We need a 5-inch FPV freestyle quadcopter for rental and flight-training outfits. Their customers fly outdoors in dry weather, over grass and gravel, and put these things into the ground every day. The repair bench has to be able to change what broke without scrapping the rest of the frame. Plan on 1,000 a year, at a middle price. Cheap repairs matter more to these buyers than the last gram.

Without battery or action camera it should weigh under 600 g and, with propellers on, drop into a case pocket of 340 x 340 x 90 mm. It runs on 6S packs, 22.2 V, and I want 15 N of thrust from each rotor at 30,000 rpm. It carries a 0.25 kg pack, which must stay supported in 10 g manoeuvres, and a 0.16 kg action camera. The packs have XT60 plugs and are held by two 20 mm straps; plugging in can take a 50 N push. The action camera has the usual 3 mm fingers and an M5 bolt. The pilot's digital camera is 20 mm wide with M2 holes in its sides, and its tilt must be adjustable from 20 to 55 degrees up at the field, without swapping parts. Control is on 915 MHz, video on 5.8 GHz. A lost one should report its position and make a noise, and people should see it from the side at dusk.

We assemble in our own small workshop, with some machining and printing. Outside we can go to the usual suppliers: castings, sheet metal, composites, rubber, mouldings, circuit boards, coatings and catalogue parts. Tell me plainly where it falls short.

The designer's answer:

## What flying and crashing ask

I budget 518 g empty. With pack and action camera that is 0.93 kg, or 9.1 N. Four rotors at 15 N give 60 N, 6.6 times the weight. The load cases are:

- 15 N upward at each motor
- 25 N on the deck (0.25 kg at 10 g)
- 50 N down on the battery plug
- crashes, which have no fixed number, so every exposed piece must be replaceable

## Getting four discs past a tall body

Boards, video unit and cooling make a body 37 mm wide at the video unit, and it rises through the propeller plane. The 130 mm discs must therefore pass beside it.

| Choice | Option | Result |
|---|---|---|
| Rotor layout | Square X, 220 mm diagonal | Disc edges come within 13 mm of the centre line and hit the body |
| | Square X, 245 mm | Clears, but the arms grow from 110 to 123 mm |
| | **Arms at 38°, 220 mm** | 4 mm to the body, 5.4 mm between front and rear discs |
| Frame | One 8 mm X plate, about 200 x 160 mm | One broken arm scraps all four |
| | **Four separate arms between two plates** | The broken arm is replaced alone |
| Frame sheet | Aluminium | Nearly twice the density; shields the radios |
| | **Carbon laminate** for the middle plate | About five times as strong, but dearer, and conductive beside soldered boards |
| | **Phenolic laminate** for the rest | Insulating, cheap to replace, enough for flight; weaker in a crash, too weak for the middle plate |

## Arms, plates and the box above them

Each arm is 8 mm thick and about 14.5 mm wide, clamped between 3 mm plates by two M3 screws. At the upper plate's edge, thrust bends it by 15 N x 68.5 mm = 1,030 N·mm. With the lead channel cut out, that gives about 13 MPa, against roughly 100 MPa for the sheet.

The middle plate is worse off. Beside each lead slot only 8 mm of width remains. With the arm's root as pivot, the reaction is 15 x 103 / 34.5 = 45 N. If all of it sat on the plate's edge, that strip would see 36 MPa. This plate is therefore carbon. Polyimide tape 0.1 mm thick insulates it under the boards and lines the lead slots, where the leads leave 0.5 mm a side.

Standoffs carry the top plate 27 mm above the middle one. Between them the 25 N pack load gives 25 x 56.4 / 4 = 350 N·mm on a section 32 x 3 mm, about 7 MPa. Behind them the deck overhangs with the tail. If it bore the same load alone, 28 mm behind the rear standoffs, 25 x 28 = 700 N·mm on the 21.8 mm of width beside its countersinks would give 21 MPa. Notches locate both straps, and a silicone pad grips the pack. At the nose, two 3 mm aluminium cheeks hold the camera. Each has a tie under the top plate's front screw, so the box is closed above and below.

The bottom plate ends behind the arms. Fan, capacitor and receiver sit on a separate tail plate, hung on two 8 mm spacers under the rear standoffs. The battery plug is 64 mm behind these. Top and tail plate share its 50 N about equally, 25 x 64 = 1,600 N·mm each. That gives 49 MPa in the top plate, counting only the 21.8 mm of width beside its countersinks, and 36 MPa in the tail plate. Beside the exhaust only 13.6 mm of the tail plate's width remains, and 25 x 37.5 = 940 N·mm gives 46 MPa there. At the spacers it pulls each screw with 1,600 / 2 / 3 = 270 N. Tightened to 0.6 N·m, a screw clamps with about 1,000 N, so the joint stays shut.

## Rotor drive

By momentum theory, 15 N through a 130 mm disc needs 326 W. At 60% efficiency that is about 540 W, or 0.17 N·m at 30,000 rpm.

| | Needed | Available |
|---|---|---|
| Torque at full thrust | 0.17 N·m | 0.22 peak, 0.11 lasting |
| Speed | 30,000 rpm loaded | 1,800 rpm/V x 22.2 V = 40,000 free |

Full thrust is therefore a burst. The lasting torque supports about 9.5 N a rotor, and hover takes 2.3 N. Direct drive needs no reducer.

I buy the wound 2207 stator, magnets and bearings, and make the base, bell, flux ring and shaft. Two 684 bearings sit in the base. An O-ring squeezed from 1 to 0.75 mm preloads them by an estimated 30 N, still to be tested. That exceeds the 15 N of thrust, so the rotor should not lift. The air gap is 0.2 mm, so both bearing seats are turned in one chucking.

## Camera tilt without spare parts

The camera hangs between two TPU dampers. The upper screw on each side is the pivot, and the lower one, 5 mm away, runs in a curved slot. The range is 15 to 60°, with stops at both ends. At 10 g the 8 g camera, taken as 5 mm off its pivot, turns with about 4 N·mm. That needs 0.4 N of friction at each lower screw.

## Pieces and how they are made

| Pieces | Material | Process | What it asks of the shape |
|---|---|---|---|
| Plates, arms, arm covers | Phenolic laminate; middle plate carbon laminate | Routed | Flat, with rounded inner corners |
| Cheeks | 7075-T6 | Milled | 1.1 mm corners |
| Motor base, bell | 7075-T6 | Turned, milled | Close seats in one chucking |
| Shaft; flux ring | 42CrMo4; S235 | Turned, shaft journal ground | Round, with lead-ins |
| Standoffs, spacers | 6061-T6 | Turned | Standoffs threaded from both ends |
| Heat sink | 6063-T6 | Extruded, sawn, drilled | One constant section |
| Guards, dampers, bumper, GPS and antenna mounts | TPU | Moulded | Draft; gripping bores 0.1 to 0.2 mm under size |
| Side and rear covers; light guides; propellers | PC-ABS; PC; PA6 | Moulded | Draft, even walls |
| Nose duct, plug holder, tail cap | PA12 | Powder printed | 0.2 mm play a side |
| Battery pad | Silicone | Die-cut | Flat |
| Speed and flight controllers, LED strips | FR4 | Etched, reflowed | 30.5 mm stack pattern on the controllers |

At 1,000 a year, moulds suit the covers and soft parts. The printed pieces have cross-walls or side openings that would need slides.

Camera, video unit, GPS, receiver, fan, buzzer and its cell, antennas, connector and a small pattern projector in the nose floor are bought.

## Wiring and air through a narrow body

Three 1.8 mm leads a motor lie in a 6.2 mm channel under a thin cover, then rise beneath moulded hoods. Both 4.3 mm battery leads run through 4.75 mm lanes in the heat sink. The camera's coaxial lead has slack over the stack for the whole tilt. Air enters at the nose, passes boards and fins, and a 25 mm fan blows it out below.

## Building it, and changing an arm

1. Build the motors, then fit them to the arms with guards, leads and covers.
2. Put front standoffs, buzzer with its cell, duct, cheeks, bumper and camera on the middle plate.
3. Add the arms and bottom plate, then the rear standoffs and tail plate, the tail pieces and speed controller. Solder from above.
4. Fit heat sink, video unit, flight controller and GPS, and plug in every lead.
5. Close with side covers, rear covers and lid. Propellers go on last.

The lid comes off with six screws while the battery plug stays on its standoffs. An arm change needs no soldering. Eight screws free the bottom plate, which clamps the arms, and six more free the motor and arm cover. If the bottom plate ran on to the tail, it would take fourteen screws to free, and the capacitor's glue and the receiver's tape would have to be cut. Daily crashes make that too dear, so the tail plate is separate and stays on. A rear arm drops past it with 0.5 mm to spare.

## Check against the brief

- **Under 600 g:** met on the 518 g budget; weigh the first build.
- **Case pocket:** met, 303 x 285 x 74 mm with propellers and antennas.
- **15 N at 30,000 rpm:** motor torque and frame stress suffice, in bursts; how long the windings bear the heat must still be worked out. The thrust itself and the propeller root are to be tested.
- **Pack at 10 g:** met for the deck, 21 MPa at most; strap grip to be tested.
- **50 N plugging in:** to be tested. The push ends on TPU sleeves with about 17 mm² of seat, 2.9 MPa. The plates bear it, with 49 MPa at most.
- **Action camera:** 3 mm lugs and M5 bolt fit; shake on the TPU mount to be tested.
- **Tilt 20 to 55°:** range met, 15 to 60°; whether friction holds the setting is to be tested.
- **XT60:** the packs' plug fits. At full thrust the rotors draw at least 4 x 540 / 22.2 = 97 A through a 60 A connector, so the burst it allows must be settled and its heating tested.
- **20 mm straps:** the width fits. Under the deck a strap has 2.5 mm of height at the front but only 2 mm at the rear, so a thick one may jam; to be tested. If it does, the rear covers' top rail must come down.
- **Replace only what broke:** met for the frame. Fourteen screws change an arm, and in an upward hit the arm breaks before the middle plate. Not met for the side covers: a broken one takes its glued LED strip and light guide with it. Both should be clipped in instead.
- **915 MHz, 5.8 GHz, position and noise:** fitted; range, loudness and satellite reception beneath the action camera to be tested. If a crash unplugs the pack, the GPS stops, so the pilot's radio is set to keep the last position sent to it. The buzzer would stop too, so it has its own 40 mAh cell beneath it. Raised from 3.7 V to the buzzer's 5 V at 85% efficiency, the cell gives 5 x 30 / 3.7 / 0.85 = 48 mA, enough for 40 / 48 = 0.8 hours of steady sound. The flight controller charges the cell and raises its voltage. It lets the buzzer sound from it if the pack's voltage goes while the motors are armed or within 10 s after; a fresh pack silences it.
- **Seen at dusk:** six LEDs a side; to be tested.
- **Dry outdoor use:** cooling and dust to be tested. The bearings have only shields, and the fan outlet sits 3 mm above flat ground.
- **Middle price:** not costed. The craft at 1,000 a year, and its spare parts, must be priced before release.

The main weakness is crash strength. An upward hit of about 115 N at the motor brings an arm to 100 MPa. Carbon arms would bear more. The middle plate carries nearly everything, so it is carbon: in phenolic it could crack beside a lead slot at 15 x 100 / 36 = 42 N, while carbon bears about 210 N, and in an upward hit the arm breaks first. That costs more and needs the insulating tape. A hit from above bends the phenolic bottom plate instead. At 15 N of load its edge takes 15 x 103 / 39 = 40 N, 18.4 mm beyond the outer arm screw, which gives about 30 MPa on 16 x 3 mm. It can therefore crack at about 50 N, before the arm; it is changed with eight screws. These two loads are only about 13 and 5.5 times the craft's weight, so daily crashes can exceed them. This stays open: the buyer must say how many broken arms and plates are bearable, or both go to carbon. The middle plate must then be made stronger too, as at about 210 N it would break before a carbon arm. The hard tail cap can break in a tail-first landing; it needs a soft bumper, which isn't in the model yet. At 55° of tilt the lens stands about 9 mm ahead of the cheeks. After the propellers, the bumper meets a flat wall before the lens does, but a branch can hit the glass. A guard ahead of it, outside the picture, has yet to be designed.

design.py (build123d, millimetres) builds the pieces and their assembly, and ends with product, the parts list, where each made piece names the folder of its shop programs. Its other words: bodies: what moves as one, the first standing still; joins: how the copies of a body hold; joints: a tree, each at 0 in the pose drawn; holds_by: the pair that keeps a setting, or hand, or load; flexible: thin and springy; stops: copies that meet at the end of a range; cables: drawn only; order: each copy with the way it comes from, and how far; show: about six seconds of the product at work; carries: the load of its use; yearly: how many are made in a year; spec: the ratings, loads, sizes and flows of such a product; drives: what moves each axis; tools: tool points with their payload; balances: it walks, flies, swims or balances; tolerances: datums, sizes and fits that matter, by piece. Part 1 of 3:

FILE: design.py
"""5-inch FPV freestyle quadcopter, 220 mm X frame, 6S, digital video. x to the right, y to the nose, z up."""

import functools
import math

from build123d import *


# ---- Layout
WHEELBASE = 220
MOTOR_S = WHEELBASE / 2  # places on an arm: s along it from the centre, t across it
ARM_ANGLE = 38
ARM_ANGLES = (ARM_ANGLE, 180 - ARM_ANGLE, 180 + ARM_ANGLE, -ARM_ANGLE)  # front right, front left, rear left, rear right
PLATE_T = 3
ARM_T = 8
STANDOFF_L = 27
BOTTOM_Z = 3
ARM_Z = BOTTOM_Z + PLATE_T
MID_Z = ARM_Z + ARM_T
FLOOR_Z = MID_Z + PLATE_T
TOP_Z = FLOOR_Z + STANDOFF_L
DECK_Z = TOP_Z + PLATE_T
M2_CLEAR, M3_CLEAR, M5_CLEAR = 2.3, 3.3, 5.3
TAP_DRILL = {2: 1.6, 2.5: 2.05, 3: 2.5}
PITCH = {2: 0.4, 2.5: 0.45, 3: 0.5, 5: 0.8}
PRINT_PLAY = 0.2  # a side, in the seats of sintered pieces
GRIP, DRAFT = 0.2, 1  # seats in TPU are so much smaller than what they hold
LIMITER_D, LIMITER_L, LIMITER_FLANGE_D, LIMITER_FLANGE_T = 4.5, 2, 6.5, 0.5  # M3 compression limiter: a screw through TPU seats on steel
LIMITER_H, LIMITER_HOLE, CLAMPED_T = LIMITER_L + LIMITER_FLANGE_T, LIMITER_D - GRIP / 2, LIMITER_L + GRIP
ROUTER_R = 1.2  # corners of the routed plates
STANDOFFS = [(x, y) for y in (28.2, -28.2) for x in (13, -13)]
TAIL_POSTS = [(x, -84.5) for x in (12.2, -12.2)]
STACK_PITCH = 30.5  # standard flight stack, M3
STACK = [(x * STACK_PITCH / 2, y * STACK_PITCH / 2) for y in (1, -1) for x in (1, -1)]

# ---- Arm, in s and t
ARM_ROOT = [(7, 5.2), (16.1, 12.3), (18.3, 10), (29, 10), (32, 7.3)]  # the V-shaped root stands just clear of its neighbour
ARM_BEAM = [(86, 7), (92, 9.7), (99, 10)]
ARM_HEAD = [(104, 11.5), (116, 11.5), (123, 6)]
ARM_R = 1.6
ARM_SCREWS_S = (13, 27.6)
PAD_T = 4.5  # the arm under the motor and under the leads
PAD_D = 29
MOTOR_PCD = 16  # four M3, the 16 x 16 motor face
SHAFT_HOLE_D = 6.5
CHANNEL_W, CHANNEL_S = 6.2, 33  # way for three 20 AWG leads
COVER_T, COVER_S, COVER_END_S, COVER_NOTCH_S = 1, 39.5, 96.3, 93.3
COVER_SCREWS = [(93.5, t) for t in (7, -7)]

# ---- Plates: right halves of the outlines
TOP_OUTLINE = [(5, 29.7), (8, 32.7), (15.3, 32.7), (17.7, 30.3), (17.7, 20.7), (16, 19), (16, -19), (17.7, -20.7), (17.7, -36.5),
               (15, -39), (15, -69.5), (17.4, -72), (17.4, -81), (15.6, -83), (15.6, -88.4), (10, -88.4), (8, -87.4)]
EDGE_BREAK = 0.4
COUNTERSINK_D = 6.8  # ISO 10642 M3
LOBE_S, LOBE_T, LOBE_BEVEL = 41.5, 7.3, 1.5
MID_NOSE = [(7.3, 91.3), (10.3, 94.7), (14.3, 94.7), (16.6, 91.5), (16.6, 86.5), (14.3, 83.5), (14.3, 49), (16.5, 45), (17.5, 35), (21.5, 30.3)]
MID_REAR = [(21.8, -30), (19.3, -32)]
LEAD_SLOT_S = (31.8, 38.5)  # the motor leads rise here
PRESS_NUT_HOLE = 4.2
FOOT_LOBE_S, FOOT_LOBE_T = 46, 6.8
TAIL_PLATE = [(10, -23.6), (14.3, -24.8), (16.8, -26.4), (18.5, -29), (18.5, -38.5), (17.7, -41), (17.7, -80.5), (16.5, -82.5), (16.5, -86.5), (14.2, -89), (10, -89), (6.5, -84.5)]
BOTTOM_NOSE = [(6, 20), (10, 23), (21.5, 25.5)]
EXHAUST_R, EXHAUST_BAR = (6.5, 11.3), 2.4
PAD_THICK, PAD_RADII = 2, (1.5, 0.6)
PAD_OUTLINE = [(0, 28.6), (15.6, 20), (15.6, -19.8), (8.5, -25.2), (8.5, -30.4), (14.3, -35), (14.3, -48.8), (9.7, -52.7), (9.7, -62.3), (0, -67.7)]
PAD_HEXAGONS = ((0, 4.5), (-56.5, 5.5))
PAD_SLOTS = [[(-11.5, 18.3), (-8.3, 20.3), (-8.3, 13.8), (-11.5, 11.9)],
             [(-3.5, 22.9), (-0.3, 24.7), (-0.3, 9.2), (-8.3, 4.1), (-8.3, 0.3), (-11.5, 2.1), (-11.5, 6.5), (-3.5, 11.6)],
             [(5, 22.1), (11.8, 18.2), (11.8, 14), (5, 17.9)],
             [(5, 11.4), (11.8, 7.5), (11.8, 3.3), (5, 7.2)]]  # and the same, turned half round
PAD_REAR_SLOT = [(3.8, -39.6), (8.8, -36.7), (8.8, -49.6), (3.8, -46.7)]

# ---- Standoffs
STANDOFF_D, STANDOFF_THREAD, STANDOFF_DRILL = 5, 8, 9.5
TIE_T = 2.5  # a tie of each cheek lies between its front standoff and the top plate
TIE_Z = TOP_Z - TIE_T
TAIL_FOOT_D, TAIL_FOOT_H = 6, 7
SPACER_D = 6  # under the rear standoffs, beside the arms: the tail plate hangs there

# ---- Motor, heights from the underside of its base
MOTOR_Z = ARM_Z + PAD_T
BASE_D, BASE_T, BASE_NOTCH_W, BASE_NOTCH_R = 25, 3.6, 6.2, 6.8
TUBE_D, TUBE_H, LEDGE_D = 11, 13.5, 12.6
BEARING_BORE, BEARING_D, BEARING_W, BALL_PITCH_D, BALL_D = 4, 9, 4, 6.5, 1.6  # 684ZZ
JOURNAL_D, BEARING_SEAT_D = BEARING_BORE - 0.01, BEARING_D - 0.005  # the shaft slides in the inner rings; the outer rings are pressed
BEARING_Z, BEARING_SHOULDER_D, INNER_RING_D = (2.5, TUBE_H - BEARING_W), 7.6, 5.6
O_RING_CORD, O_RING_ROOM, WASHER_T = 1, 0.75, 0.5  # the washer seats on the shaft's end, and the O-ring preloads the bearings with about 30 N
SHAFT_FOOT = BEARING_Z[0] - O_RING_ROOM
STATOR_D, STATOR_H, STATOR_Z, SLOTS = 22, 7, 5.8, 12
AIR_GAP, MAGNET_T, MAGNET_ARC, POLES, GLUE = 0.2, 1.7, 21, 14, 0.02
RING_BORE, RING_PRESS = STATOR_D + 2 * (AIR_GAP + MAGNET_T + GLUE), 0.04
SPIGOT_D, COMB_H, COMB_TOOTH = RING_BORE + RING_PRESS, 1.5, 0.92  # the spigot ends in a comb that spaces the magnets
MAGNET_TOP = STATOR_Z + STATOR_H
COMB_Z = MAGNET_TOP - COMB_H
BELL_D, RING_Z, RING_H = 28, 4.7, 10
BELL_UNDER_Z, BELL_INNER_R, BELL_RIM_Z, BELL_EDGE, SEAT_R, SEAT_Z = 14.3, 12.1, 15.9, 0.6, 6, 17.3
BELL_BORE, PRESS = 5.5, 0.03
SPOKE_PAIRS, SPOKE_W, SPOKE_SPREAD, WINDOW_R, WINDOW_CORNER = 6, 1.1, 10.5, (6.3, 12), 0.8
COLLAR_D, COLLAR_STEP, STUD_D, STUD_THREAD, SHAFT_TOP, END_SCREW_D, END_THREAD = 7, 0.3, 5, 10, 31, 2.5, 5.5
LEAD_IN = 0.3

# ---- Propeller 5.1 x 3.6 x 3
HUB_D, HUB_H, HUB_BORE, HUB_DRAFT, BLADES, CAMBER = 13.2, 7, 5.1, 1, 3, 0.05
NOSE_LAND, TRAILING_EDGE = 0.15, 0.3  # the mould parts on both
AEROFOIL = [(0.03, 0.5), (0.1, 0.8), (0.3, 1), (0.55, 0.85), (0.8, 0.45)]  # shares of the chord from the nose, and of the full thickness
HUB_CORES, HUB_CORE_R, HUB_CORE_D, HUB_CORE_H = 6, 4.55, 1.7, 4.5
BLADE = [  # radius, leading edge, trailing edge, height, blade angle, thickness
    (4.5, 3.3, -3.5, 3.5, 36, 2.8), (10, 4.4, -5.3, 3.5, 33, 2.6), (18, 5.6, -7.2, 3.5, 30, 2.2), (27, 6.3, -7.2, 3.6, 26.5, 1.8),
    (37, 6.2, -6.1, 3.8, 21.5, 1.45), (47, 5.3, -4.7, 4.1, 17, 1.15), (56, 3.8, -3.4, 4.4, 14.5, 0.85), (61.5, 2.4, -2.7, 4.6, 13.5, 0.7),
    (64, 1.2, -2.1, 4.7, 13, 0.55), (65, 0.1, -1.3, 4.7, 13, 0.45)]
PROP_ANGLES = (1, 115, 1, 24)
CLOCKWISE = (False, True, False, True)

# ---- Tip guard, x from the motor's axis, heights from the underside of the arm
GUARD_T, GUARD_PLAY = CLAMPED_T, 0.1  # on their limiters the motor screws end 1.3 short of the winding
GUARD_SOLE = [(-10, 6.6), (-6.4, 10.5), (6, 11.9), (15, 7.2), (20.5, 4.9), (21, 3.5), (25.5, 0.6)]
GUARD_NOSE = ([(9, 10.4), (15, 7.1), (20.4, 4.8)], [(12.9, 6.8), (15.2, 6), (19.4, 4)], 6.3)  # outline below, above, height
GUARD_BEAK = ([(18, 3.7), (20.9, 3.4), (25.4, 0.55)], [(18.2, 1.6), (20.4, 1.4), (23.4, 0.35)], 4)
GUARD_RIDGE = ([(18.5, 0.9), (24.6, 0.45)], [(18.6, 0.45), (21, 0.35)], 5.6)
GUARD_FOOT = ([(10.5, 6.8), (15, 6.7), (20.8, 3.3), (25.3, 0.5)], [(12.5, 3.8), (15, 3.7), (17.6, 2.9), (19.3, 0.5)])
GUARD_CORE_X, GUARD_CORE_D, GUARD_CORE_H = 15.6, 4.2, 9.5

# ---- Nose cheek, in y and z
CHEEK_X, CHEEK_T, CHEEK_CHAMFER, CHEEK_BEVEL, CHEEK_R = 11.3, 3, 0.8, 1.5, 1.1
CHEEK_FRONT = ((94, FLOOR_Z), (81, DECK_Z))
TIE_END_Y, TIE_X = 24.6, STANDOFFS[0][0] - CHEEK_X
CHEEK_OUTLINE = [*CHEEK_FRONT, (34.8, DECK_Z), (33.4, TOP_Z), (TIE_END_Y, TOP_Z), (TIE_END_Y, TIE_Z), (37.7, TIE_Z), (39.3, 36), (42, 20.5), (40.3, FLOOR_Z), (49, FLOOR_Z), (51, 18.3), (85, 18.3), (87, FLOOR_Z)]
DAMPER_WINDOW = [(80.4, 38.8), (87.7, 25), (86.3, 21.1), (73.6, 21.1), (69.6, 32.5), (72.3, 38.8)]
SMALL_WINDOW = [(66.6, 28.6), (69, 21.1), (60.2, 21.1), (62.3, 26.6)]
TOP_WINDOW = [(68.9, 43), (65, 32.2), (61, 30), (46.6, 38.3), (46.4, 43)]
REAR_WINDOW = [(33, 40), (57.9, 25.4), (56.7, 21), (33, 21)]
CHEEK_WINDOWS = (DAMPER_WINDOW, SMALL_WINDOW, TOP_WINDOW, REAR_WINDOW)
RAIL_T, RAIL_Z = 4.7, 44.6
NOSE_SCREW_X, NOSE_SCREW_Y, BOSS_T, BOSS_L, BOSS_Z = 14.3, (73.2, 41.6), 6, 6, 40.5
BOSSES = [[(y - back, 55), (y - back, BOSS_Z), (y + BOSS_L / 2, BOSS_Z), (y + BOSS_L / 2, 55)] for y, back in zip(NOSE_SCREW_Y, (BOSS_L / 2, 5))]
RAIL = [(20, 55), (20, BOSS_Z), BOSSES[1][2], (BOSSES[1][2][0], RAIL_Z), (BOSSES[0][0][0], RAIL_Z), *BOSSES[0][1:]]
FOOT_T, FOOT_X, FOOT_Y = 2, 11.8, (89.7, 45)  # feet for the screws from below, and the pad of the tie
FEET = [[(87.2, FLOOR_Z), (95, FLOOR_Z), (95, 23.5), (87.2, 23.5)], [(39, FLOOR_Z), (48.5, FLOOR_Z), (48.5, 21), (39, 21)],
        [(20, TIE_Z), (33, TIE_Z), (33, DECK_Z), (20, DECK_Z)]]
CHEEK_THREAD, CHEEK_DRILL = 4.4, 5.2
BUMPER_WALL, BUMPER_SOLE, BUMPER_H, BUMPER_PLAY, BUMPER_Y = 1.8, 1.5, 4, 0.15, 87

# ---- Camera and its dampers
PIVOT_Y, PIVOT_Z, CAMERA_TILT, TILT_RANGE, CAMERA_SCREW_PITCH = 76.6, 36, 20, (15, 60), 5
CAMERA_W, CAMERA_BACK, CAMERA_FRONT, LENS_FRONT, LENS_D = 20, 7.5, 4, 12.5, 19  # 20 mm camera bay, M2
DAMPER_T, DAMPER_PLAY = 2.6, 0.05
DAMPER_FLANGE = [(81, 40), (87.4, 26), (86, 24), (86, 19.8), (72.6, 19.8), (68.2, 32.5), (71.4, 40)]

# ---- Nose duct and projector
PROJECTOR_Y, PROJECTOR, PROJECTOR_LENS_D, PROJECTOR_SCREW_X, DUCT_SCREW_Z = 54, (18.6, 10, 12), 9, 7, 23.8
DUCT_WALL, DUCT_SIDE = 1.5, [(34, FLOOR_Z), (39.5, FLOOR_Z), (39.5, 21.3), (49, 21.3), (49, FLOOR_Z), (66, FLOOR_Z), (66, 29), (61.5, 36), (49, 41), (34, 41)]
DUCT_X = PROJECTOR[0] / 2 + PRINT_PLAY + DUCT_WALL
DUCT_FLARE = [(33, FLOOR_Z), (38.5, FLOOR_Z), (36.8, 24), (34.8, 29), (36.5, 39), (33, 41)]
LOUVRES, LOUVRE = ((43, 24), (42, 27.5), (42.5, 31)), (8, 1.4)
BUZZER_Y = 40
CELL_Y, CELL = 42.3, (15, 12, 4)  # the buzzer stands on its own cell
TILT_STOP, TILT_STOP_Z = [(5, 71.9), (DUCT_X, 66), (DUCT_X, 63)], 23  # the camera's back meets it at its lowest tilt

# ---- GPS mount with the action camera's clevis, heights from the deck
MOUNT_T, EAR_D, EAR_H, HEAD_ROOM_D = 2.5, 8.8, 3.5, 6.2
MOUNT_OUTLINE = [(0, 74.6), (9.5, 78), (14, 77), (15.4, 72), (15.4, 42), (13, 37.8), (9, 36), (8, 33), (5, 30)]
GPS_Y, GPS_W, GPS_H, GPS_FLOOR, GPS_WALL = 63.4, 18, 7.9, 3.5, 1.8
MOUNT_TOP, MOUNT_CORE = GPS_FLOOR + GPS_H, (3.2, 9.5, 8)  # two hollows under the clevis
GPS_NOTCH = [(-6.5, 0), (-3, -3), (3, -3), (6.5, 0)]
CLEVIS_Y, CLEVIS_Z, CLEVIS_R, LUG_T, LUG_PITCH = 46.6, 19.5, 7.5, 3, 6.2  # action camera fingers: 3 mm, M5
CLEVIS_BOSS, CLEVIS_NUT_DEPTH, HUMP_R = 2.8, 4, 4.5
OUTER_LUG_X = LUG_PITCH + LUG_T / 2
GPS_LEAD_Y, GPS_LEAD_SLOT = 57.5, (8, 4)  # passes a four-pin JST SH plug

# ---- Side cover with its two hoods: the front half, in plan
WALL_OUT = [(20.2, 19.6), (17.7, 22.1), (17.7, 29.3), (15.2, 31.9)]
WALL_IN = [(18.6, 19), (16.2, 21.4), (16.2, 28.8), (15.2, 29.9)]
STRAP_GAP_Y, BULGE_Z, GUIDE_H, GUIDE_T = 22.1, 39.3, 2.2, 1.1
USB_WINDOW = (13, 26.3, 33.5)  # wide, from, to: passes the largest USB-C plug, 12.35 x 6.5
HOOD_WALL = 1.4
HOOD_CROTCH = ((20, 4.5, FLOOR_Z), (34, 20.6, FLOOR_Z), (21.5, 9.5, 31.3))
HOOD_FLANK = ((28, 28.3, FLOOR_Z), (17.7, 29, FLOOR_Z), (17.7, 28.2, 31))
HOOD_END = ((34, 20.6, FLOOR_Z), (28, 28.3, FLOOR_Z), (32.8, 20.7, 20.8))
HOOD_TOP = ((32.8, 20.7, 20.8), (27.6, 27.3, 20.8), (21.5, 9.5, 31.3))
SHOULDER_STEP = ((22.8, 24.5, 24), (22.5, 10.6, 30), (22.6, 24.5, 27.3))
SHOULDER_TOP = ((22.6, 24.5, 27.3), (22.3, 10.6, 32.8), (20, 19.7, 33.5))
SIDE_TAB_X, SIDE_TAB_L, SIDE_FOOT_T = 15.6, 8, 1.5
TAB_T, TAB_H, TAB_PLAY = 1.8, 1.6, 0.15
CLIP_Z, CLIP_H, CLIP_WALL, CLIP_REACH, CLIP_BARB, CLIP_GRIP = 34.5, 5, 1.15, 2.4, 0.25, 0.04  # a clip on each standoff
TIE_ROOM_Z = TIE_Z - TAB_H - 0.4

# ---- Rear cover, in y and z; thicknesses from its inner face
REAR_X, REAR_Y, REAR_T = 15.5, (-32.3, -81.8), 1.5
FRONT_PILLAR, REAR_PILLAR, TOP_RAIL_Z, SEAM_Z = (-38.7, 3), (-72, 2.2), 42, 22.5
REAR_WINDOW_Y, REAR_WINDOW_Z = (-40, -69.7), (25, 39.3)
RIB_H, RIB_W, RIB_Z, RIB_Y = 0.8, 1.7, (8.3, 11.7, 15.1), -51
SLASHES, SLASH_Y, SLASH_PITCH, SLASH_Z, SLASH_W = 5, -54, 3, (18.5, 23.6), 1.5
REAR_PANEL = [(-38.7, 16), (-50, 16), (-55.5, 23.6), (-38.7, 23.6)]
REAR_TABS_Y, REAR_TAB_L, REAR_TAB_FOOT, REAR_RIB_W = (-34, -76.5), 2.6, 2.5, 1

# ---- Rear bay
BAY_Y, BAY_PITCH = -58, 20  # video unit and fan: 20 mm square, M2
FAN_S, FAN_T, FAN_BORE, FAN_HUB, FAN_BLADES, FAN_STRUT = 25, 7, 22.6, 13, 7, 1.4
VIDEO = (30.5, 32.5, 14.5)
SINK_H, SINK_BASE, SINK_FINS, SINK_FIN, SINK_RIB, THERMAL_PAD_T = 11.5, 2, (0, 2.6, 14.6), 1.1, 4.2, 0.5
SINK_LANE_X = (SINK_FINS[1] + SINK_FIN / 2 + (BAY_PITCH - SINK_RIB) / 2) / 2  # the battery leads run between a fin and a rib
SINK_Z = ARM_Z + FAN_T
VIDEO_Z = SINK_Z + SINK_H + THERMAL_PAD_T
RECEIVER_Y, RECEIVER = -76.5, (18, 10, 3)
CAPACITOR_X, CAPACITOR_Y, CAPACITOR_D, CAPACITOR_L, CAPACITOR_PITCH = -2, -37.1, 10, 20, 5

# ---- Tail
CAP_OUTLINE = [(0, -102.7), (13.4, -99), (15.9, -96.3), (15.9, -84.5), (9.5, -84.5), (7.5, -86.2)]
CAP_Z, CAP_TOP, CAP_SLOPE, CAP_EAR_D = 37, 49, ((-94, 37), (-104.5, 46)), 8
SLEEVE_D, SLEEVE_BORE, SLEEVE_JOINT_Z = 7.4, STANDOFF_D + 2 * PRINT_PLAY, 27
XT60_Y, XT60, XT60_KEY, XT60_PITCH, XT60_CUP = -92.5, (15.6, 8, 15.8), 2.6, 7.2, 4.5  # XT60 plug
XT60_Z, XT60_PLAY, XT60_BEVEL = CAP_TOP - XT60[2], 0.25, 0.5  # its mouth lies flush in an opening that the battery's plug passes
XT60_GROOVE_Z, XT60_GROOVE_H, XT60_GROOVE = 1, 2.4, 0.7  # the grip in both broad faces
CRADLE_WALL, CRADLE_FLOOR, CUP_SLOT = 1.4, 3, 4.8
CRADLE_BEAM = [(8.5, -85.5), (14.6, -85.5), (13, XT60_Y + 3)]
DIPOLE_Y, DIPOLE_Z, DIPOLE_SPAN, DIPOLE_BODY_D, DIPOLE_BODY_L = -101, ARM_Z + TAIL_FOOT_H, 146, 5.4, 24
HOLDER_D, HOLDER_L, HOLDER_COLLAR, HOLDER_SLIT = 8.6, 27, 8, 1.6  # slit from one end for the coaxial lead
BRIDGE_TOP, BRIDGE = 20.5, [(6.6, -92.8), (9.5, -86), (13.9, -86), (13.2, -100.5)]
BRIDGE_DIMPLE_Y, BRIDGE_DIMPLE_Z, BRIDGE_DIMPLE_D, BRIDGE_DIMPLE_X = -93, 17, 1.6, 12
MAST_Y, MAST_Z, MAST_ANGLE, MAST_D, MAST_BOSS_D, MAST_LEAD_D = -98, 24.7, 33.5, 5.5, 8.6, 3
MAST_SOCKET, MAST_FERRULE, TOWER_Y = 9, 2, -95.2
TOWER = ([(7, TOWER_Y + 0.2), (6, -100.2)], [(3.9, TOWER_Y), (3.6, -99.9)])  # on the bridge, and at the mast's root

# ---- Boards
BOARD_T, BOARD_W, BOARD_HOLE = 1.6, 36.4, 4
ESC_SHOULDER = [(15.7, 23.5), (15.7, 20.9), (BOARD_W / 2, 18.3)]
ESC_OUTLINE = [(9, 30), (9, 23.5), *ESC_SHOULDER, *((x, -y) for x, y in ESC_SHOULDER[::-1]), (10.2, -23.5), (10.2, -31.3), (12.8, -31.3), (12.8, -39.2)]  # its tail passes between the standoffs
GROMMET_D, GROMMET_H, PRESS_NUT_H = 5.8, 6, 1.5
GROMMET_Z = (FLOOR_Z + PRESS_NUT_H, FLOOR_Z + PRESS_NUT_H + GROMMET_H)
ESC_Z, FC_Z = (z + (GROMMET_H - BOARD_T) / 2 for z in GROMMET_Z)
MOTOR_PADS, BATTERY_PAD, CAPACITOR_PADS, ESC_SOCKET_Y = [(16.5, 2.4), (16.5, 8.2), (13.9, 20.8)], (5.5, -36), [(11.2, -33.8), (11.2, -37.4)], 26.5
MOTOR_HOLE, BATTERY_HOLE, CAPACITOR_HOLE = 1.5, 3.1, 0.9
SOCKETS = {"speed controller": (-4, 15), "GPS": (7, 15), "video": (4, -15), "receiver": (-7, -15),  # JST SH on the flight controller: lying,
           "right strip": (15, 8.8), "projector": (15, 2.9), "fan": (15, -8.8), "left strip": (-15, -8.8), "buzzer": (-15, 8.8)}  # and upright
SOCKET_MOUTH, SOCKET_AXIS, SOCKET_H = 2.6, 1.5, 3.3
STRIP, STRIP_Z, STRIP_SEAT, STRIP_LEDS, STRIP_PITCH, STRIP_ROW, STRIP_PAD = (34, 6.5, 0.8), 38.3, 0.3, 6, 5.2, 1.8, (1.3, -1.4)


# ======== Outlines
def on_arm(s, t, angle=ARM_ANGLE):
    c, n = math.cos(math.radians(angle)), math.sin(math.radians(angle))
    return s * c - t * n, s * n + t * c


def both_sides(half):
    return [*half, *((-x, y) for x, y in reversed(half) if x)]


def both_ends(half):
    return [*half, *((x, -y) for x, y in reversed(half) if y)]


def outline(points, radius=0):
    """A polygon with rounded corners, facing +z."""
    turning = sum(a[0] * b[1] - b[0] * a[1] for a, b in zip(points, [*points[1:], points[0]]))
    with BuildSketch() as sketch:
        Polygon(*(points if turning > 0 else points[::-1]), align=None)
        if radius:
            fillet(sketch.vertices(), radius)
    return sketch.sketch


def turned(profile):
    """The half section (r, z) of a round piece."""
    return Plane.XZ * outline(profile)


def tab_slot(length):
    with BuildSketch() as sketch:
        SlotCenterToCenter(length, TAB_T + 2 * TAB_PLAY, rotation=90)
    return sketch.sketch


ARM_SCREWS = [on_arm(s, 0, a) for a in ARM_ANGLES for s in ARM_SCREWS_S]
CROTCH = [on_arm(s, -t) for s, t in ARM_ROOT[:1:-1]]
MOTOR_SCREWS = [on_arm(MOTOR_PCD / 2, 0, 45 + 90 * k) for k in range(4)]
BAY_SCREWS = [(x * BAY_PITCH / 2, y * BAY_PITCH / 2) for y in (1, -1) for x in (1, -1)]
REAR_TABS = [(side * (REAR_X - TAB_T / 2), y) for side in (1, -1) for y in REAR_TABS_Y]
ON_FLOOR = (Align.CENTER, Align.CENTER, Align.MIN)
HANGING = (Align.CENTER, Align.CENTER, Align.MAX)
FROM_BELOW = Rot(180, 0, 0)


def make_top_plate():
    with BuildPart() as plate:
        extrude(outline(both_sides(TOP_OUTLINE), ROUTER_R), PLATE_T)
        chamfer(plate.edges().group_by(Axis.Z)[-1], EDGE_BREAK)
        with Locations(*[(x, y, PLATE_T) for x, y in STANDOFFS]):
            CounterSinkHole(M3_CLEAR / 2, COUNTERSINK_D / 2, counter_sink_angle=90)
        with Locations(*TAIL_POSTS):
            Hole(M3_CLEAR / 2)
        for x, y in REAR_TABS:  # pockets for the rear covers' tabs
            extrude(Pos(x, y) * tab_slot(REAR_TAB_L), TAB_H + TAB_PLAY, mode=Mode.SUBTRACT)
    return plate.part


def middle_outline():
    lobe = [on_arm(LOBE_S - 3, LOBE_T), on_arm(LOBE_S, LOBE_T), on_arm(LOBE_S, -LOBE_T), *CROTCH]
    return both_sides([*MID_NOSE, *both_ends(lobe), *MID_REAR])


def make_middle_plate():
    with BuildPart() as plate:
        extrude(outline(middle_outline(), ROUTER_R), PLATE_T)
        for angle in ARM_ANGLES:
            bevel = outline([(LOBE_S - LOBE_BEVEL, PLATE_T), (LOBE_S + 1, PLATE_T), (LOBE_S + 1, PLATE_T - LOBE_BEVEL - 1)])
            extrude(Rot(0, 0, angle) * (Plane.XZ * bevel), LOBE_T + 1, both=True, mode=Mode.SUBTRACT)
        with BuildSketch():
            for angle in ARM_ANGLES:
                with Locations(Rot(0, 0, angle) * Pos(sum(LEAD_SLOT_S) / 2, 0)):
                    RectangleRounded(LEAD_SLOT_S[1] - LEAD_SLOT_S[0], CHANNEL_W + 0.4, ROUTER_R)
            with Locations((0, PROJECTOR_Y)):
                Circle(PROJECTOR_LENS_D / 2 + 0.25)
        extrude(amount=PLATE_T, mode=Mode.SUBTRACT)
        for side in (1, -1):
            extrude(Pos(side * (SIDE_TAB_X + TAB_T / 2), 0) * tab_slot(SIDE_TAB_L), PLATE_T, mode=Mode.SUBTRACT)
        with Locations(*ARM_SCREWS, *STACK):
            Hole(PRESS_NUT_HOLE / 2)
        with Locations(*[Pos(x, y) * FROM_BELOW for x, y in STACK]):  # the stack screws lie flush over the arms
            CounterSinkHole(PRESS_NUT_HOLE / 2, COUNTERSINK_D / 2, PLATE_T, 90)
        with Locations(*STANDOFFS, *[(side * FOOT_X, y) for side in (1, -1) for y in FOOT_Y]):
            Hole(M3_CLEAR / 2)
        with Locations(*[(side * PROJECTOR_SCREW_X, PROJECTOR_Y) for side in (1, -1)]):
            Hole(M2_CLEAR / 2)
    return plate.part


def make_bottom_plate():
    lobe = [on_arm(FOOT_LOBE_S, FOOT_LOBE_T), on_arm(FOOT_LOBE_S, -FOOT_LOBE_T), *CROTCH]
    with BuildPart() as plate:
        extrude(outline(both_sides(both_ends([*BOTTOM_NOSE, *lobe])), ROUTER_R), PLATE_T)
        with Locations(*ARM_SCREWS):
            Hole(M3_CLEAR / 2)
    return plate.part


def make_tail_plate():
    """It stays on while an arm is changed."""
    with BuildPart() as plate:
        extrude(outline(both_sides(TAIL_PLATE), ROUTER_R), PLATE_T)
        with BuildSketch(Plane((0, BAY_Y, 0))) as exhaust:
            Circle(EXHAUST_R[1])
            Circle(EXHAUST_R[0], mode=Mode.SUBTRACT)
            for angle in (45, -45):
                Rectangle(3 * EXHAUST_R[1], EXHAUST_BAR, rotation=angle, mode=Mode.SUBTRACT)
            fillet(exhaust.vertices(), ROUTER_R)
        extrude(amount=PLATE_T, mode=Mode.SUBTRACT)
        for x, y in REAR_TABS:
            extrude(Pos(x, y) * tab_slot(REAR_TAB_L), PLATE_T, mode=Mode.SUBTRACT)
        with Locations(*STANDOFFS[2:], *TAIL_POSTS):
            Hole(M3_CLEAR / 2)
        with Locations(*[(x, BAY_Y + y) for x, y in BAY_SCREWS]):
            Hole(M2_CLEAR / 2)
    return plate.part


def arm_outline():
    return outline(both_ends([*ARM_ROOT, *ARM_BEAM, *ARM_HEAD]), ARM_R)


def arm_recess():
    """The motor's pad and the channel for its leads."""
    with BuildSketch() as recess:
        with Locations((MOTOR_S, 0)):
            Circle(PAD_D / 2)
            Rectangle(PAD_D, PAD_D, align=(Align.MIN, Align.CENTER))
        with Locations((CHANNEL_S, 0)):
            RectangleRounded(MOTOR_S - CHANNEL_S, CHANNEL_W, ARM_R, align=(Align.MIN, Align.CENTER))
    return recess.sketch


def make_arm():
    with BuildPart() as arm:
        extrude(arm_outline(), ARM_T)
        with Locations((COVER_S, 0, ARM_T)):  # rebate for the cover
            Box(MOTOR_S, PAD_D, COVER_T, align=(Align.MIN, Align.CENTER, Align.MAX), mode=Mode.SUBTRACT)
        extrude(Pos(0, 0, PAD_T) * arm_recess(), ARM_T, mode=Mode.SUBTRACT)
        with Locations(*[(s, 0) for s in ARM_SCREWS_S], *[(MOTOR_S + x, y) for x, y in MOTOR_SCREWS]):
            Hole(M3_CLEAR / 2)
        with Locations((MOTOR_S, 0)):
            Hole(SHAFT_HOLE_D / 2)
        with Locations(*COVER_SCREWS):  # tapped M2
            Hole(2 / 2)
    return arm.part


def make_arm_cover():
    half = [(COVER_S + 0.1, ARM_ROOT[-1][1] - 0.05), *ARM_BEAM[:2], (COVER_END_S, 9.8), (COVER_END_S, 4.6), (COVER_NOTCH_S, 3)]
    with BuildPart() as cover:
        extrude(outline(both_ends(half), ROUTER_R), COVER_T)
        with Locations(*COVER_SCREWS):
            Hole(M2_CLEAR / 2)
    return cover.part


def pad_windows():
    hexagons = [[(x, centre + y) for x, y in (on_arm(r, 0, 30 + 60 * k) for k in range(6))] for centre, r in PAD_HEXAGONS]
    return [*PAD_SLOTS, *([(-x, -y) for x, y in slot] for slot in PAD_SLOTS), PAD_REAR_SLOT, [(-x, y) for x, y in PAD_REAR_SLOT], *hexagons]


def make_battery_pad():
    with BuildPart() as pad:
        extrude(outline(both_sides(PAD_OUTLINE), PAD_RADII[0]), PAD_THICK)
        for window in pad_windows():
            extrude(outline(window, PAD_RADII[1]), PAD_THICK, mode=Mode.SUBTRACT)
    return pad.part


def standoff(length, foot_h=0):
    with BuildPart() as post:
        Cylinder(STANDOFF_D / 2, length, align=ON_FLOOR)
        if foot_h:
            Cylinder(TAIL_FOOT_D / 2, foot_h, align=ON_FLOOR)
        ends = post.edges().filter_by(GeomType.CIRCLE).group_by(Axis.Z)
        chamfer(ends[0] + ends[-1], LEAD_IN)
        for z, align in ((0, ON_FLOOR), (length, HANGING)):  # M3 at both ends
            with Locations((0, 0, z)):
                Cylinder(3 / 2, STANDOFF_THREAD, align=align, mode=Mode.SUBTRACT)
                Cylinder(TAP_DRILL[3] / 2, STANDOFF_DRILL, align=align, mode=Mode.SUBTRACT)
    return post.part


def make_standoff():
    return standoff(STANDOFF_L)


def make_front_standoff():
    return standoff(STANDOFF_L - TIE_T)


def make_tail_standoff():
    return standoff(TOP_Z - ARM_Z, TAIL_FOOT_H)


def make_spacer():
    with BuildPart() as spacer:
        Cylinder(SPACER_D / 2, ARM_T, align=ON_FLOOR)
        Hole(M3_CLEAR / 2)
    return spacer.part


def make_tip_guard():
    with BuildPart() as guard:
        for below, above, height in (GUARD_NOSE, GUARD_BEAK, GUARD_RIDGE):
            loft([outline(both_ends(below)), Pos(0, 0, height) * outline(both_ends(above))], ruled=True)
        arm_end = [(x - MOTOR_S + GUARD_PLAY, t + GUARD_PLAY) for x, t in ARM_HEAD]
        loft([outline(both_ends(arm_end)), Pos(0, 0, ARM_T) * outline(both_ends([(x + 0.2, t + 0.2) for x, t in arm_end]))], ruled=True, mode=Mode.SUBTRACT)
        extrude(outline(both_ends(GUARD_SOLE)), -GUARD_T)
        loft([Pos(0, 0, -GUARD_T) * outline(both_ends(GUARD_FOOT[0])), Pos(0, 0, -ARM_Z) * outline(both_ends(GUARD_FOOT[1]))], ruled=True)
        with Locations((GUARD_CORE_X, 0, -ARM_Z)):
            Cone(GUARD_CORE_D / 2, GUARD_CORE_D / 2 - 0.7, GUARD_CORE_H, align=ON_FLOOR, mode=Mode.SUBTRACT)
        with Locations(*MOTOR_SCREWS):
            Cylinder(LIMITER_HOLE / 2, GUARD_T, align=HANGING, mode=Mode.SUBTRACT)
        Cylinder(SHAFT_HOLE_D / 2, GUARD_T, align=HANGING, mode=Mode.SUBTRACT)
    return guard.part


# ======== Motor
def base_notch():
    """For air and for the leads."""
    with BuildSketch() as notch:
        with Locations((BASE_NOTCH_R, 0)):
            RectangleRounded(BASE_D, BASE_NOTCH_W, 2.2, align=(Align.MIN, Align.CENTER))
    return notch.sketch


def make_motor_base():
    seat, lower, upper = BEARING_SEAT_D / 2, BEARING_Z[0] + BEARING_W, BEARING_Z[1]
    with BuildPart() as base:
        revolve(turned([(seat + LEAD_IN, 0), (BASE_D / 2, 0), (BASE_D / 2, BASE_T), (LEDGE_D / 2, BASE_T), (LEDGE_D / 2, STATOR_Z),
                        (TUBE_D / 2, STATOR_Z), (TUBE_D / 2, TUBE_H - LEAD_IN), (TUBE_D / 2 - LEAD_IN, TUBE_H), (seat + LEAD_IN, TUBE_H),
                        (seat, TUBE_H - LEAD_IN), (seat, upper), (BEARING_SHOULDER_D / 2, upper), (BEARING_SHOULDER_D / 2, lower),
                        (seat, lower), (seat, LEAD_IN)]), Axis.Z)
        with BuildSketch(), PolarLocations(0, 4):
            add(base_notch())
        extrude(amount=BASE_T, mode=Mode.SUBTRACT)
        with Locations(*MOTOR_SCREWS):  # tapped M3
            Cylinder(3 / 2, BASE_T, align=ON_FLOOR, mode=Mode.SUBTRACT)
    return base.part


def bell_windows():
    with BuildSketch() as windows:
        Circle(WINDOW_R[1])
        Circle(WINDOW_R[0], mode=Mode.SUBTRACT)
        for k in range(SPOKE_PAIRS):
            for side in (1, -1):
                with Locations(Rot(0, 0, 360 / SPOKE_PAIRS * k) * Pos(0, side * 0.4) * Rot(0, 0, side * SPOKE_SPREAD)):
                    Rectangle(BELL_D, SPOKE_W, align=(Align.MIN, Align.CENTER), mode=Mode.SUBTRACT)
        fillet(windows.vertices(), WINDOW_CORNER)
    return windows.sketch


def magnet_seats():
    """The gaps of the bell's comb."""
    with BuildSketch() as seats:
        Circle(BELL_D / 2 + 1)
        Circle(BELL_INNER_R - 2, mode=Mode.SUBTRACT)
        with PolarLocations(BELL_INNER_R, POLES, (MAGNET_ARC + 360 / POLES) / 2):
            Rectangle(8, COMB_TOOTH, mode=Mode.SUBTRACT)
    return seats.sketch


def make_bell():
    bore, rim, spigot, ring_top = BELL_BORE / 2, BELL_D / 2, SPIGOT_D / 2, RING_Z + RING_H
    with BuildPart() as bell:
        revolve(turned([(bore + LEAD_IN, BELL_UNDER_Z), (BELL_INNER_R, BELL_UNDER_Z), (BELL_INNER_R, COMB_Z), (spigot - LEAD_IN, COMB_Z), (spigot, COMB_Z + LEAD_IN),
                        (spigot, ring_top), (rim, ring_top), (rim, BELL_RIM_Z - BELL_EDGE), (rim - BELL_EDGE, BELL_RIM_Z), (SEAT_R, SEAT_Z), (bore, SEAT_Z),
                        (bore, BELL_UNDER_Z + LEAD_IN)]), Axis.Z)
        extrude(bell_windows(), SEAT_Z, mode=Mode.SUBTRACT)
        extrude(magnet_seats(), MAGNET_TOP, mode=Mode.SUBTRACT)
    return bell.part


def make_flux_ring():
    with BuildPart() as ring:
        Cylinder(BELL_D / 2, RING_H, align=ON_FLOOR)
        Hole(RING_BORE / 2)
        chamfer(ring.edges().filter_by(GeomType.CIRCLE).sort_by(SortBy.RADIUS)[:2], LEAD_IN)
    return ring.part


def shaft_profile():
    """(r, z) from the lower end: bearing journal, collar, press seat, M5 stud."""
    journal, seat, stud, foot, seat_top = JOURNAL_D / 2, (BELL_BORE + PRESS) / 2, STUD_D / 2, SHAFT_FOOT, SEAT_Z - 0.1
    return [(journal - 0.2, foot), (journal, foot + 0.2), (journal, TUBE_H), (INNER_RING_D / 2, TUBE_H), (INNER_RING_D / 2, TUBE_H + COLLAR_STEP),
            (COLLAR_D / 2, TUBE_H + COLLAR_STEP), (COLLAR_D / 2, BELL_UNDER_Z), (seat, BELL_UNDER_Z), (seat, seat_top - LEAD_IN), (stud, seat_top),
            (stud, SHAFT_TOP - 0.5), (stud - 0.5, SHAFT_TOP)]


def make_shaft():
    foot, bore = SHAFT_FOOT, TAP_DRILL[END_SCREW_D] / 2
    with BuildPart() as shaft:
        revolve(turned([(bore, foot), *shaft_profile(), (bore, SHAFT_TOP)]), Axis.Z)
        with Locations((0, 0, foot)):  # tapped M2.5
            Cylinder(END_SCREW_D / 2, END_THREAD, align=ON_FLOOR, mode=Mode.SUBTRACT)
    return shaft.part


@functools.cache
def make_stator_core():
    with BuildPart() as core:
        with BuildSketch():
            Circle(STATOR_D / 2)
            Circle(STATOR_D / 2 - 0.7, mode=Mode.SUBTRACT)
            with PolarLocations(STATOR_D / 2, SLOTS, 180 / SLOTS):
                Rectangle(3, 1.2, mode=Mode.SUBTRACT)
            with PolarLocations(8.5, SLOTS):
                Rectangle(4.4, 1.7)
            Circle(6.9)
            Circle(TUBE_D / 2 + GLUE, mode=Mode.SUBTRACT)
        extrude(amount=STATOR_H)
    return core.part


def make_stator_winding():
    end_turn = 1.1
    with BuildPart() as coil:
        loft([Plane.YZ.offset(r) * Pos(0, STATOR_H / 2) * outline(both_sides([(w, STATOR_H / 2 + end_turn), (w, -STATOR_H / 2 - end_turn)]), 0.9)
              for r, w in ((7, 1.7), (9.9, 2.4))], ruled=True)
        Box(STATOR_D, 1.7, STATOR_H, align=ON_FLOOR, mode=Mode.SUBTRACT)
    with BuildPart() as winding:
        with PolarLocations(0, SLOTS):
            add(coil.part)
        revolve(turned([(7.3, -0.6), (8.6, -0.6), (8.6, -1.5), (7.3, -1.5)]), Axis.Z)  # phase links
    return winding.part


def make_magnet():
    inner = STATOR_D / 2 + AIR_GAP
    with BuildPart() as magnet:
        revolve(turned([(inner, 0), (inner + MAGNET_T, 0), (inner + MAGNET_T, STATOR_H), (inner, STATOR_H)]), Axis.Z, MAGNET_ARC)
    return magnet.part


def make_bearing_inner():
    with BuildPart() as ring:
        Cylinder(INNER_RING_D / 2, BEARING_W, align=ON_FLOOR)
        Hole(BEARING_BORE / 2)
        with Locations((0, 0, BEARING_W / 2)):
            Torus(BALL_PITCH_D / 2, BALL_D / 2 + 0.02, mode=Mode.SUBTRACT)
    return ring.part


def make_bearing_outer():
    shield, land, r = INNER_RING_D / 2 + 0.1, 3.5, BEARING_D / 2
    with BuildPart() as ring:
        revolve(turned([(land, 0), (r, 0), (r, BEARING_W), (land, BEARING_W), (land, BEARING_W - 0.3), (shield, BEARING_W - 0.3), (shield, 0.3), (land, 0.3)]), Axis.Z)
        with Locations((0, 0, BEARING_W / 2)):  # the row of balls
            Torus(BALL_PITCH_D / 2, BALL_D / 2)
    return ring.part


# ======== Propellers
def blade_point(row, share, thickness):
    """A point of a blade's section: at a share of the chord from the nose, half a thickness over the cambered mean line."""
    r, lead, trail, z, angle, _ = row
    chord = lead - trail
    return Vector(r, lead - share * chord, z + (0.5 - share) * chord * math.tan(math.radians(angle)) + 4 * CAMBER * chord * share * (1 - share) + thickness / 2)


def blade_section(row):
    edges = [NOSE_LAND + share * (TRAILING_EDGE - NOSE_LAND) for share, _ in AEROFOIL]
    stations = [(0, NOSE_LAND), *((share, edge + full * (row[5] - edge)) for (share, full), edge in zip(AEROFOIL, edges)), (1, TRAILING_EDGE)]
    upper, lower = ([blade_point(row, share, side * thick) for share, thick in stations] for side in (1, -1))
    back, face = (Edge.make_spline(points, parameters=[math.sqrt(share + 0.002) for share, _ in stations]) for points in (upper, lower))
    return Face(Wire([back, Edge.make_line(upper[-1], lower[-1]), face, Edge.make_line(lower[0], upper[0])]))


@functools.cache
def blade():
    with BuildPart() as one:
        loft([blade_section(row) for row in BLADE])
    return one.part


@functools.cache
def make_propeller_ccw():
    waist, bore_draft, one_blade = HUB_H / 2 * math.tan(math.radians(HUB_DRAFT)), 0.07, blade()
    with BuildPart() as propeller:
        revolve(turned([(HUB_BORE / 2 + bore_draft, 0), (HUB_D / 2 - waist, 0), (HUB_D / 2, HUB_H / 2), (HUB_D / 2 - waist, HUB_H), (HUB_BORE / 2, HUB_H)]), Axis.Z)
        with PolarLocations(0, BLADES):
            add(one_blade)
        with PolarLocations(HUB_CORE_R, HUB_CORES, 30):
            Cone(HUB_CORE_D / 2, HUB_CORE_D / 2 - 0.1, HUB_CORE_H, align=ON_FLOOR, mode=Mode.SUBTRACT)
    return propeller.part


def mirrored(piece, plane):
    with BuildPart() as other_hand:
        mirror(piece, about=plane)
    return other_hand.part


def make_propeller_cw():
    return mirrored(make_propeller_ccw(), Plane.XZ)


# ======== Nose
def cheek_holes():
    """Mouth and direction along z of the four M3 holes."""
    return [((NOSE_SCREW_X - CHEEK_X, y, DECK_Z), -1) for y in NOSE_SCREW_Y] + [((FOOT_X - CHEEK_X, y, FLOOR_Z), 1) for y in FOOT_Y]


def cheek_bevel():
    """The plane of the chamfer on the front edge."""
    (y0, z0), (y1, z1) = CHEEK_FRONT
    along = Vector(0, y1 - y0, z1 - z0).normalized()
    return Plane((CHEEK_T - CHEEK_BEVEL, y0, z0), z_dir=Vector(1, along.Z, -along.Y))


@functools.cache
def make_cheek_right():
    with BuildPart() as cheek:
        extrude(Plane.YZ * outline([(20, 10), (100, 10), (100, 55), (20, 55)]), CHEEK_T)
        for window in CHEEK_WINDOWS:
            extrude(Plane.YZ * outline(window, CHEEK_R), CHEEK_T, mode=Mode.SUBTRACT)
        chamfer([e for w in cheek.faces().sort_by(Axis.X)[-1].inner_wires() for e in w.edges()], CHEEK_CHAMFER)
        split(bisect_by=cheek_bevel(), keep=Keep.BOTTOM)
        extrude(Plane.YZ * outline(RAIL, CHEEK_R), RAIL_T)
        for boss in BOSSES:
            extrude(Plane.YZ * outline(boss, CHEEK_R), BOSS_T)
        for foot in FEET:
            extrude(Plane.YZ * outline(foot), -FOOT_T)
        extrude(Plane.YZ * outline(CHEEK_OUTLINE, CHEEK_R), 2 * BOSS_T, both=True, mode=Mode.INTERSECT)
        for mouth, way in cheek_holes():
            with Locations(mouth):
                Cylinder(3 / 2, CHEEK_THREAD, align=ON_FLOOR if way > 0 else HANGING, mode=Mode.SUBTRACT)
                Cylinder(TAP_DRILL[3] / 2, CHEEK_DRILL, align=ON_FLOOR if way > 0 else HANGING, mode=Mode.SUBTRACT)
        with Locations((TIE_X, STANDOFFS[0][1], TOP_Z)):
            Hole(M3_CLEAR / 2, TIE_T)
    return cheek.part


def make_cheek_left():
    return mirrored(make_cheek_right(), Plane.YZ)


def tilt_screw(tilt):
    """y and z of the camera's lower screw."""
    return PIVOT_Y + CAMERA_SCREW_PITCH * math.sin(math.radians(tilt)), PIVOT_Z - CAMERA_SCREW_PITCH * math.cos(math.radians(tilt))


@functools.cache
def make_damper_right():
    flange = CHEEK_X - CAMERA_W / 2
    with BuildPart() as damper:
        with BuildSketch(Plane.YZ):
            add(outline(DAMPER_WINDOW, CHEEK_R))
            offset(amount=-DAMPER_PLAY)
        extrude(amount=DAMPER_T)
        extrude(Plane.YZ * outline(DAMPER_FLANGE, 1), -flange)
        with BuildSketch(Plane.YZ):
            SlotArc(Edge.make_three_point_arc(*(tilt_screw(a) for a in (TILT_RANGE[0], sum(TILT_RANGE) / 2, TILT_RANGE[1]))), 2.1)
            with Locations((PIVOT_Y, PIVOT_Z)):
                Circle(2.1 / 2)
        extrude(amount=DAMPER_T + flange, both=True, mode=Mode.SUBTRACT)
    return damper.part


def make_damper_left():
    return mirrored(make_damper_right(), Plane.YZ)


def make_nose_bumper():
    with BuildPart() as bumper:
        for grow, z, height, mode in ((BUMPER_PLAY + BUMPER_WALL, -BUMPER_SOLE, BUMPER_SOLE + BUMPER_H, Mode.ADD), (BUMPER_PLAY, 0, BUMPER_H, Mode.SUBTRACT)):
            with BuildSketch(Plane.XY.offset(z)):
                add(outline(both_sides([*MID_NOSE[:4], (MID_NOSE[3][0], 70)]), ROUTER_R))
                offset(amount=grow)
            extrude(amount=height, taper=-1, mode=mode)
        with Locations((0, BUMPER_Y, 0)):
            Box(50, 30, 20, align=(Align.CENTER, Align.MAX, Align.CENTER), mode=Mode.SUBTRACT)
        with Locations(*both_sides([(FOOT_X, FOOT_Y[0])])):
            Hole(M3_CLEAR / 2)
    return bumper.part


def make_nose_duct():
    outer, deck = DUCT_X, FLOOR_Z + PROJECTOR[2] + PRINT_PLAY
    with BuildPart() as duct:
        extrude(Plane.YZ.offset(outer) * outline(DUCT_SIDE), -DUCT_WALL)
        extrude(Plane.YZ.offset(outer) * outline(DUCT_FLARE), CHEEK_T)
        with BuildSketch(Plane.YZ):
            with Locations(*LOUVRES):
                SlotOverall(*LOUVRE)
            with Locations((PROJECTOR_Y, DUCT_SCREW_Z)):
                Circle(M2_CLEAR / 2)
        extrude(amount=outer, mode=Mode.SUBTRACT)
        mirror(about=Plane.YZ)
        with Locations((0, PROJECTOR_Y, deck)):
            Box(2 * outer, PROJECTOR[1], DUCT_WALL, align=ON_FLOOR)
        extrude(Pos(0, 0, TILT_STOP_Z) * outline(both_sides(TILT_STOP)), DUCT_WALL)
    return duct.part


def drafted(wide, long, radius, z0, z1, flare=-1):
    """The two ends of a block that widens upward by flare times the usual draft."""
    ends = []
    for z, grow in ((z0, 0), (z1, flare * (z1 - z0) * math.tan(math.radians(DRAFT)))):
        with BuildSketch(Plane.XY.offset(z)) as end:
            RectangleRounded(wide + 2 * grow, long + 2 * grow, radius + grow)
        ends.append(end.sketch)
    return ends


def clevis_lug():
    top = CLEVIS_Z + CLEVIS_R
    with BuildPart() as lug:
        extrude(Plane.XZ * outline(both_sides([(LUG_T / 2 + 0.05, MOUNT_TOP), (LUG_T / 2 - 0.1, top)])), 2 * CLEVIS_R, both=True)
        with BuildSketch(Plane.YZ):
            with Locations((0, CLEVIS_Z)):
                Circle(CLEVIS_R)
            add(outline(both_sides([(CLEVIS_R + 0.15, MOUNT_TOP), (CLEVIS_R, CLEVIS_Z)])))
        extrude(amount=LUG_T, both=True, mode=Mode.INTERSECT)
    return lug.part

def make_gps_mount():
    wide, lug = GPS_W + 2 * GPS_WALL, clevis_lug()
    front, rear = GPS_Y + wide / 2, CLEVIS_Y - CLEVIS_R - 0.5
    screws = [(side * NOSE_SCREW_X, y) for side in (1, -1) for y in NOSE_SCREW_Y]
    body, pocket, hollow = drafted(wide, front - rear, 2, 0, MOUNT_TOP), drafted(GPS_W - GRIP, GPS_W - GRIP, 2.1, GPS_FLOOR, MOUNT_TOP, 0.55), drafted(*MOUNT_CORE[:2], 1, 0, MOUNT_CORE[2])
    with BuildPart() as mount:
        extrude(outline(both_sides(MOUNT_OUTLINE), 1), MOUNT_T)
        with Locations(*screws):
            Cone(EAR_D / 2, EAR_D / 2 - 0.1, EAR_H, align=ON_FLOOR)
        loft([Pos(0, (front + rear) / 2) * end for end in body], ruled=True)
        with Locations(*[(k * LUG_PITCH, CLEVIS_Y, 0) for k in (-1, 0, 1)]):
            add(lug)
        for side in (1, -1):
            with Locations(Plane((side * (OUTER_LUG_X - 0.2), CLEVIS_Y, CLEVIS_Z), z_dir=(side, 0, 0))):
                Cone(CLEVIS_R - 0.3, CLEVIS_R - 1.6, 0.2 + (CLEVIS_BOSS if side < 0 else CLEVIS_BOSS / 2), align=ON_FLOOR)
        with BuildSketch(Plane.YZ, mode=Mode.PRIVATE) as hump:  # buttress behind the lugs
            with Locations((CLEVIS_Y - CLEVIS_R - 1, MOUNT_T - 0.5)):
                Ellipse(1.5 * HUMP_R, HUMP_R)
            Rectangle(200, 2 * (MOUNT_T - 0.5), mode=Mode.SUBTRACT)
            Rectangle(200, 20, align=(Align.CENTER, Align.MAX), mode=Mode.SUBTRACT)
        add(extrude(hump.sketch, LUG_PITCH, both=True, mode=Mode.PRIVATE)
            & extrude(Plane.XZ * outline(both_sides([(LUG_PITCH, 0), (LUG_PITCH - 1, 2 * HUMP_R)])), -CLEVIS_Y, mode=Mode.PRIVATE))
        loft([Pos(0, GPS_Y) * end for end in pocket], ruled=True, mode=Mode.SUBTRACT)
        for side in (1, -1):
            loft([Pos(side * LUG_PITCH / 2, CLEVIS_Y) * end for end in hollow], ruled=True, mode=Mode.SUBTRACT)
        extrude(Plane.YZ * Pos(GPS_Y, MOUNT_TOP) * outline(GPS_NOTCH), GPS_W, both=True, mode=Mode.SUBTRACT)
        loft([Pos(0, GPS_LEAD_Y) * end for end in drafted(*GPS_LEAD_SLOT, 1.5, 0, GPS_FLOOR, 1)], ruled=True, mode=Mode.SUBTRACT)
        with Locations(*[(x, y, EAR_H) for x, y in screws]):
            CounterBoreHole(LIMITER_HOLE / 2, LIMITER_FLANGE_D / 2 + 0.1, EAR_H - CLAMPED_T, EAR_H)
        with BuildSketch(Plane.YZ):
            with Locations((CLEVIS_Y, CLEVIS_Z)):
                Circle(M5_CLEAR / 2)
        extrude(amount=GPS_W, both=True, mode=Mode.SUBTRACT)
        with BuildSketch(Plane.YZ.offset(-OUTER_LUG_X - CLEVIS_BOSS)):
            with Locations((CLEVIS_Y, CLEVIS_Z)):
                RegularPolygon((8 - GRIP) / 2, 6, major_radius=False)
        extrude(amount=CLEVIS_NUT_DEPTH, mode=Mode.SUBTRACT)
    return mount.part


# ======== Side covers
def facet(points, inset):
    """The plane of one of a hood's faces, facing out, moved in by inset."""
    a, b, c = (Vector(p) for p in points)
    normal = (b - a).cross(c - a).normalized()
    normal *= math.copysign(1, normal.dot(a - Vector(19, 18, FLOOR_Z + 1)))
    return Plane(a - normal * inset, z_dir=normal)


def hood(facets, inset=0, foot=FLOOR_Z):
    with BuildPart() as lump:
        with Locations((WALL_IN[-1][0], 0, foot)):
            Box(25, 35, BULGE_Z - foot, align=Align.MIN)
        for points in (HOOD_CROTCH, HOOD_FLANK, *facets):
            split(bisect_by=facet(points, inset), keep=Keep.BOTTOM)
    return lump.part


HOOD_PARTS = ((HOOD_END, HOOD_TOP), (SHOULDER_STEP, SHOULDER_TOP))


def body_room():
    """In plan: the room inside a side cover's wall."""
    return outline(both_ends([*WALL_IN, (WALL_IN[-1][0], 45), (0, 45)]))


def standoff_clip():
    """In plan, about a standoff's axis; it opens toward -x."""
    bore, outer = (STANDOFF_D - CLIP_GRIP) / 2, STANDOFF_D / 2 + CLIP_WALL
    throat = STANDOFF_D / 2 - CLIP_BARB
    nose = math.sqrt(bore**2 - throat**2)
    with BuildSketch() as clip:
        add(outline(both_ends([(-CLIP_REACH, outer - 0.15), (WALL_IN[1][0] + 0.5 - STANDOFFS[0][0], outer)])))
        Circle(bore, mode=Mode.SUBTRACT)
        add(outline(both_ends([(-CLIP_REACH, throat + 0.45), (-nose, throat), (0, throat)])), mode=Mode.SUBTRACT)
    return clip.sketch


def make_side_cover():
    wide, sill, lintel = USB_WINDOW
    with BuildPart() as hoods:
        for facets in HOOD_PARTS:
            add(hood(facets))
        mirror(about=Plane.XZ)
        extrude(body_room(), TOP_Z, mode=Mode.SUBTRACT)
    with BuildPart() as rooms:
        for facets in HOOD_PARTS:
            add(hood(facets, HOOD_WALL))
        mirror(about=Plane.XZ)
    with BuildPart() as cover:
        extrude(Pos(0, 0, FLOOR_Z) * outline([*both_ends(WALL_OUT[::-1]), *both_ends(WALL_IN[::-1])[::-1]]), STANDOFF_L)
        with Locations((0, 0, BULGE_Z)):  # the battery strap passes here
            Box(50, 2 * STRAP_GAP_Y, 10, align=ON_FLOOR, mode=Mode.SUBTRACT)
        with Locations((WALL_IN[0][0], 0, BULGE_Z)):  # seat for the LED strip
            Box(STRIP_SEAT, STRIP[0], BULGE_Z - STRIP_Z + STRIP[1] / 2, align=(Align.MAX, Align.CENTER, Align.MAX))
        add(hoods.part)
        add(rooms.part, mode=Mode.SUBTRACT)
        with BuildSketch(Plane.YZ):
            with Locations((0, (sill + lintel) / 2)):
                RectangleRounded(wide, lintel - sill, 0.8)
        extrude(amount=25, mode=Mode.SUBTRACT)
        with BuildSketch(Plane.XY.offset(CLIP_Z)):
            with Locations(*STANDOFFS[::2]):
                add(standoff_clip())
            add(outline(both_ends([*WALL_OUT, (0, WALL_OUT[-1][1])])), mode=Mode.INTERSECT)
        extrude(amount=CLIP_H)
        with Locations((WALL_IN[1][0], 0, TIE_ROOM_Z)):  # room for the cheek's tie while the tab is lifted in
            Box(5, 70, 10, align=(Align.MAX, Align.CENTER, Align.MIN), mode=Mode.SUBTRACT)
        with Locations((SIDE_TAB_X, 0, FLOOR_Z)):  # foot and tab
            Box(WALL_IN[0][0] - SIDE_TAB_X, SIDE_TAB_L, SIDE_FOOT_T, align=(Align.MIN, Align.CENTER, Align.MIN))
            Box(TAB_T, SIDE_TAB_L, TAB_H, align=(Align.MIN, Align.CENTER, Align.MAX))
    return cover.part


def make_light_guide():
    (x0, y0), (x1, y1) = WALL_OUT[:2]
    outer = [(x0 + 0.2, y0), (x1 + 0.5, y1 - 0.3)]
    inner = [(x0 + 0.2 - GUIDE_T, y0 - 0.45), (x1 - 0.3, y1 - 1.05)]
    with BuildPart() as guide:
        extrude(outline([*both_ends(outer[::-1]), *both_ends(inner[::-1])[::-1]], 0.4), GUIDE_H)
    return guide.part
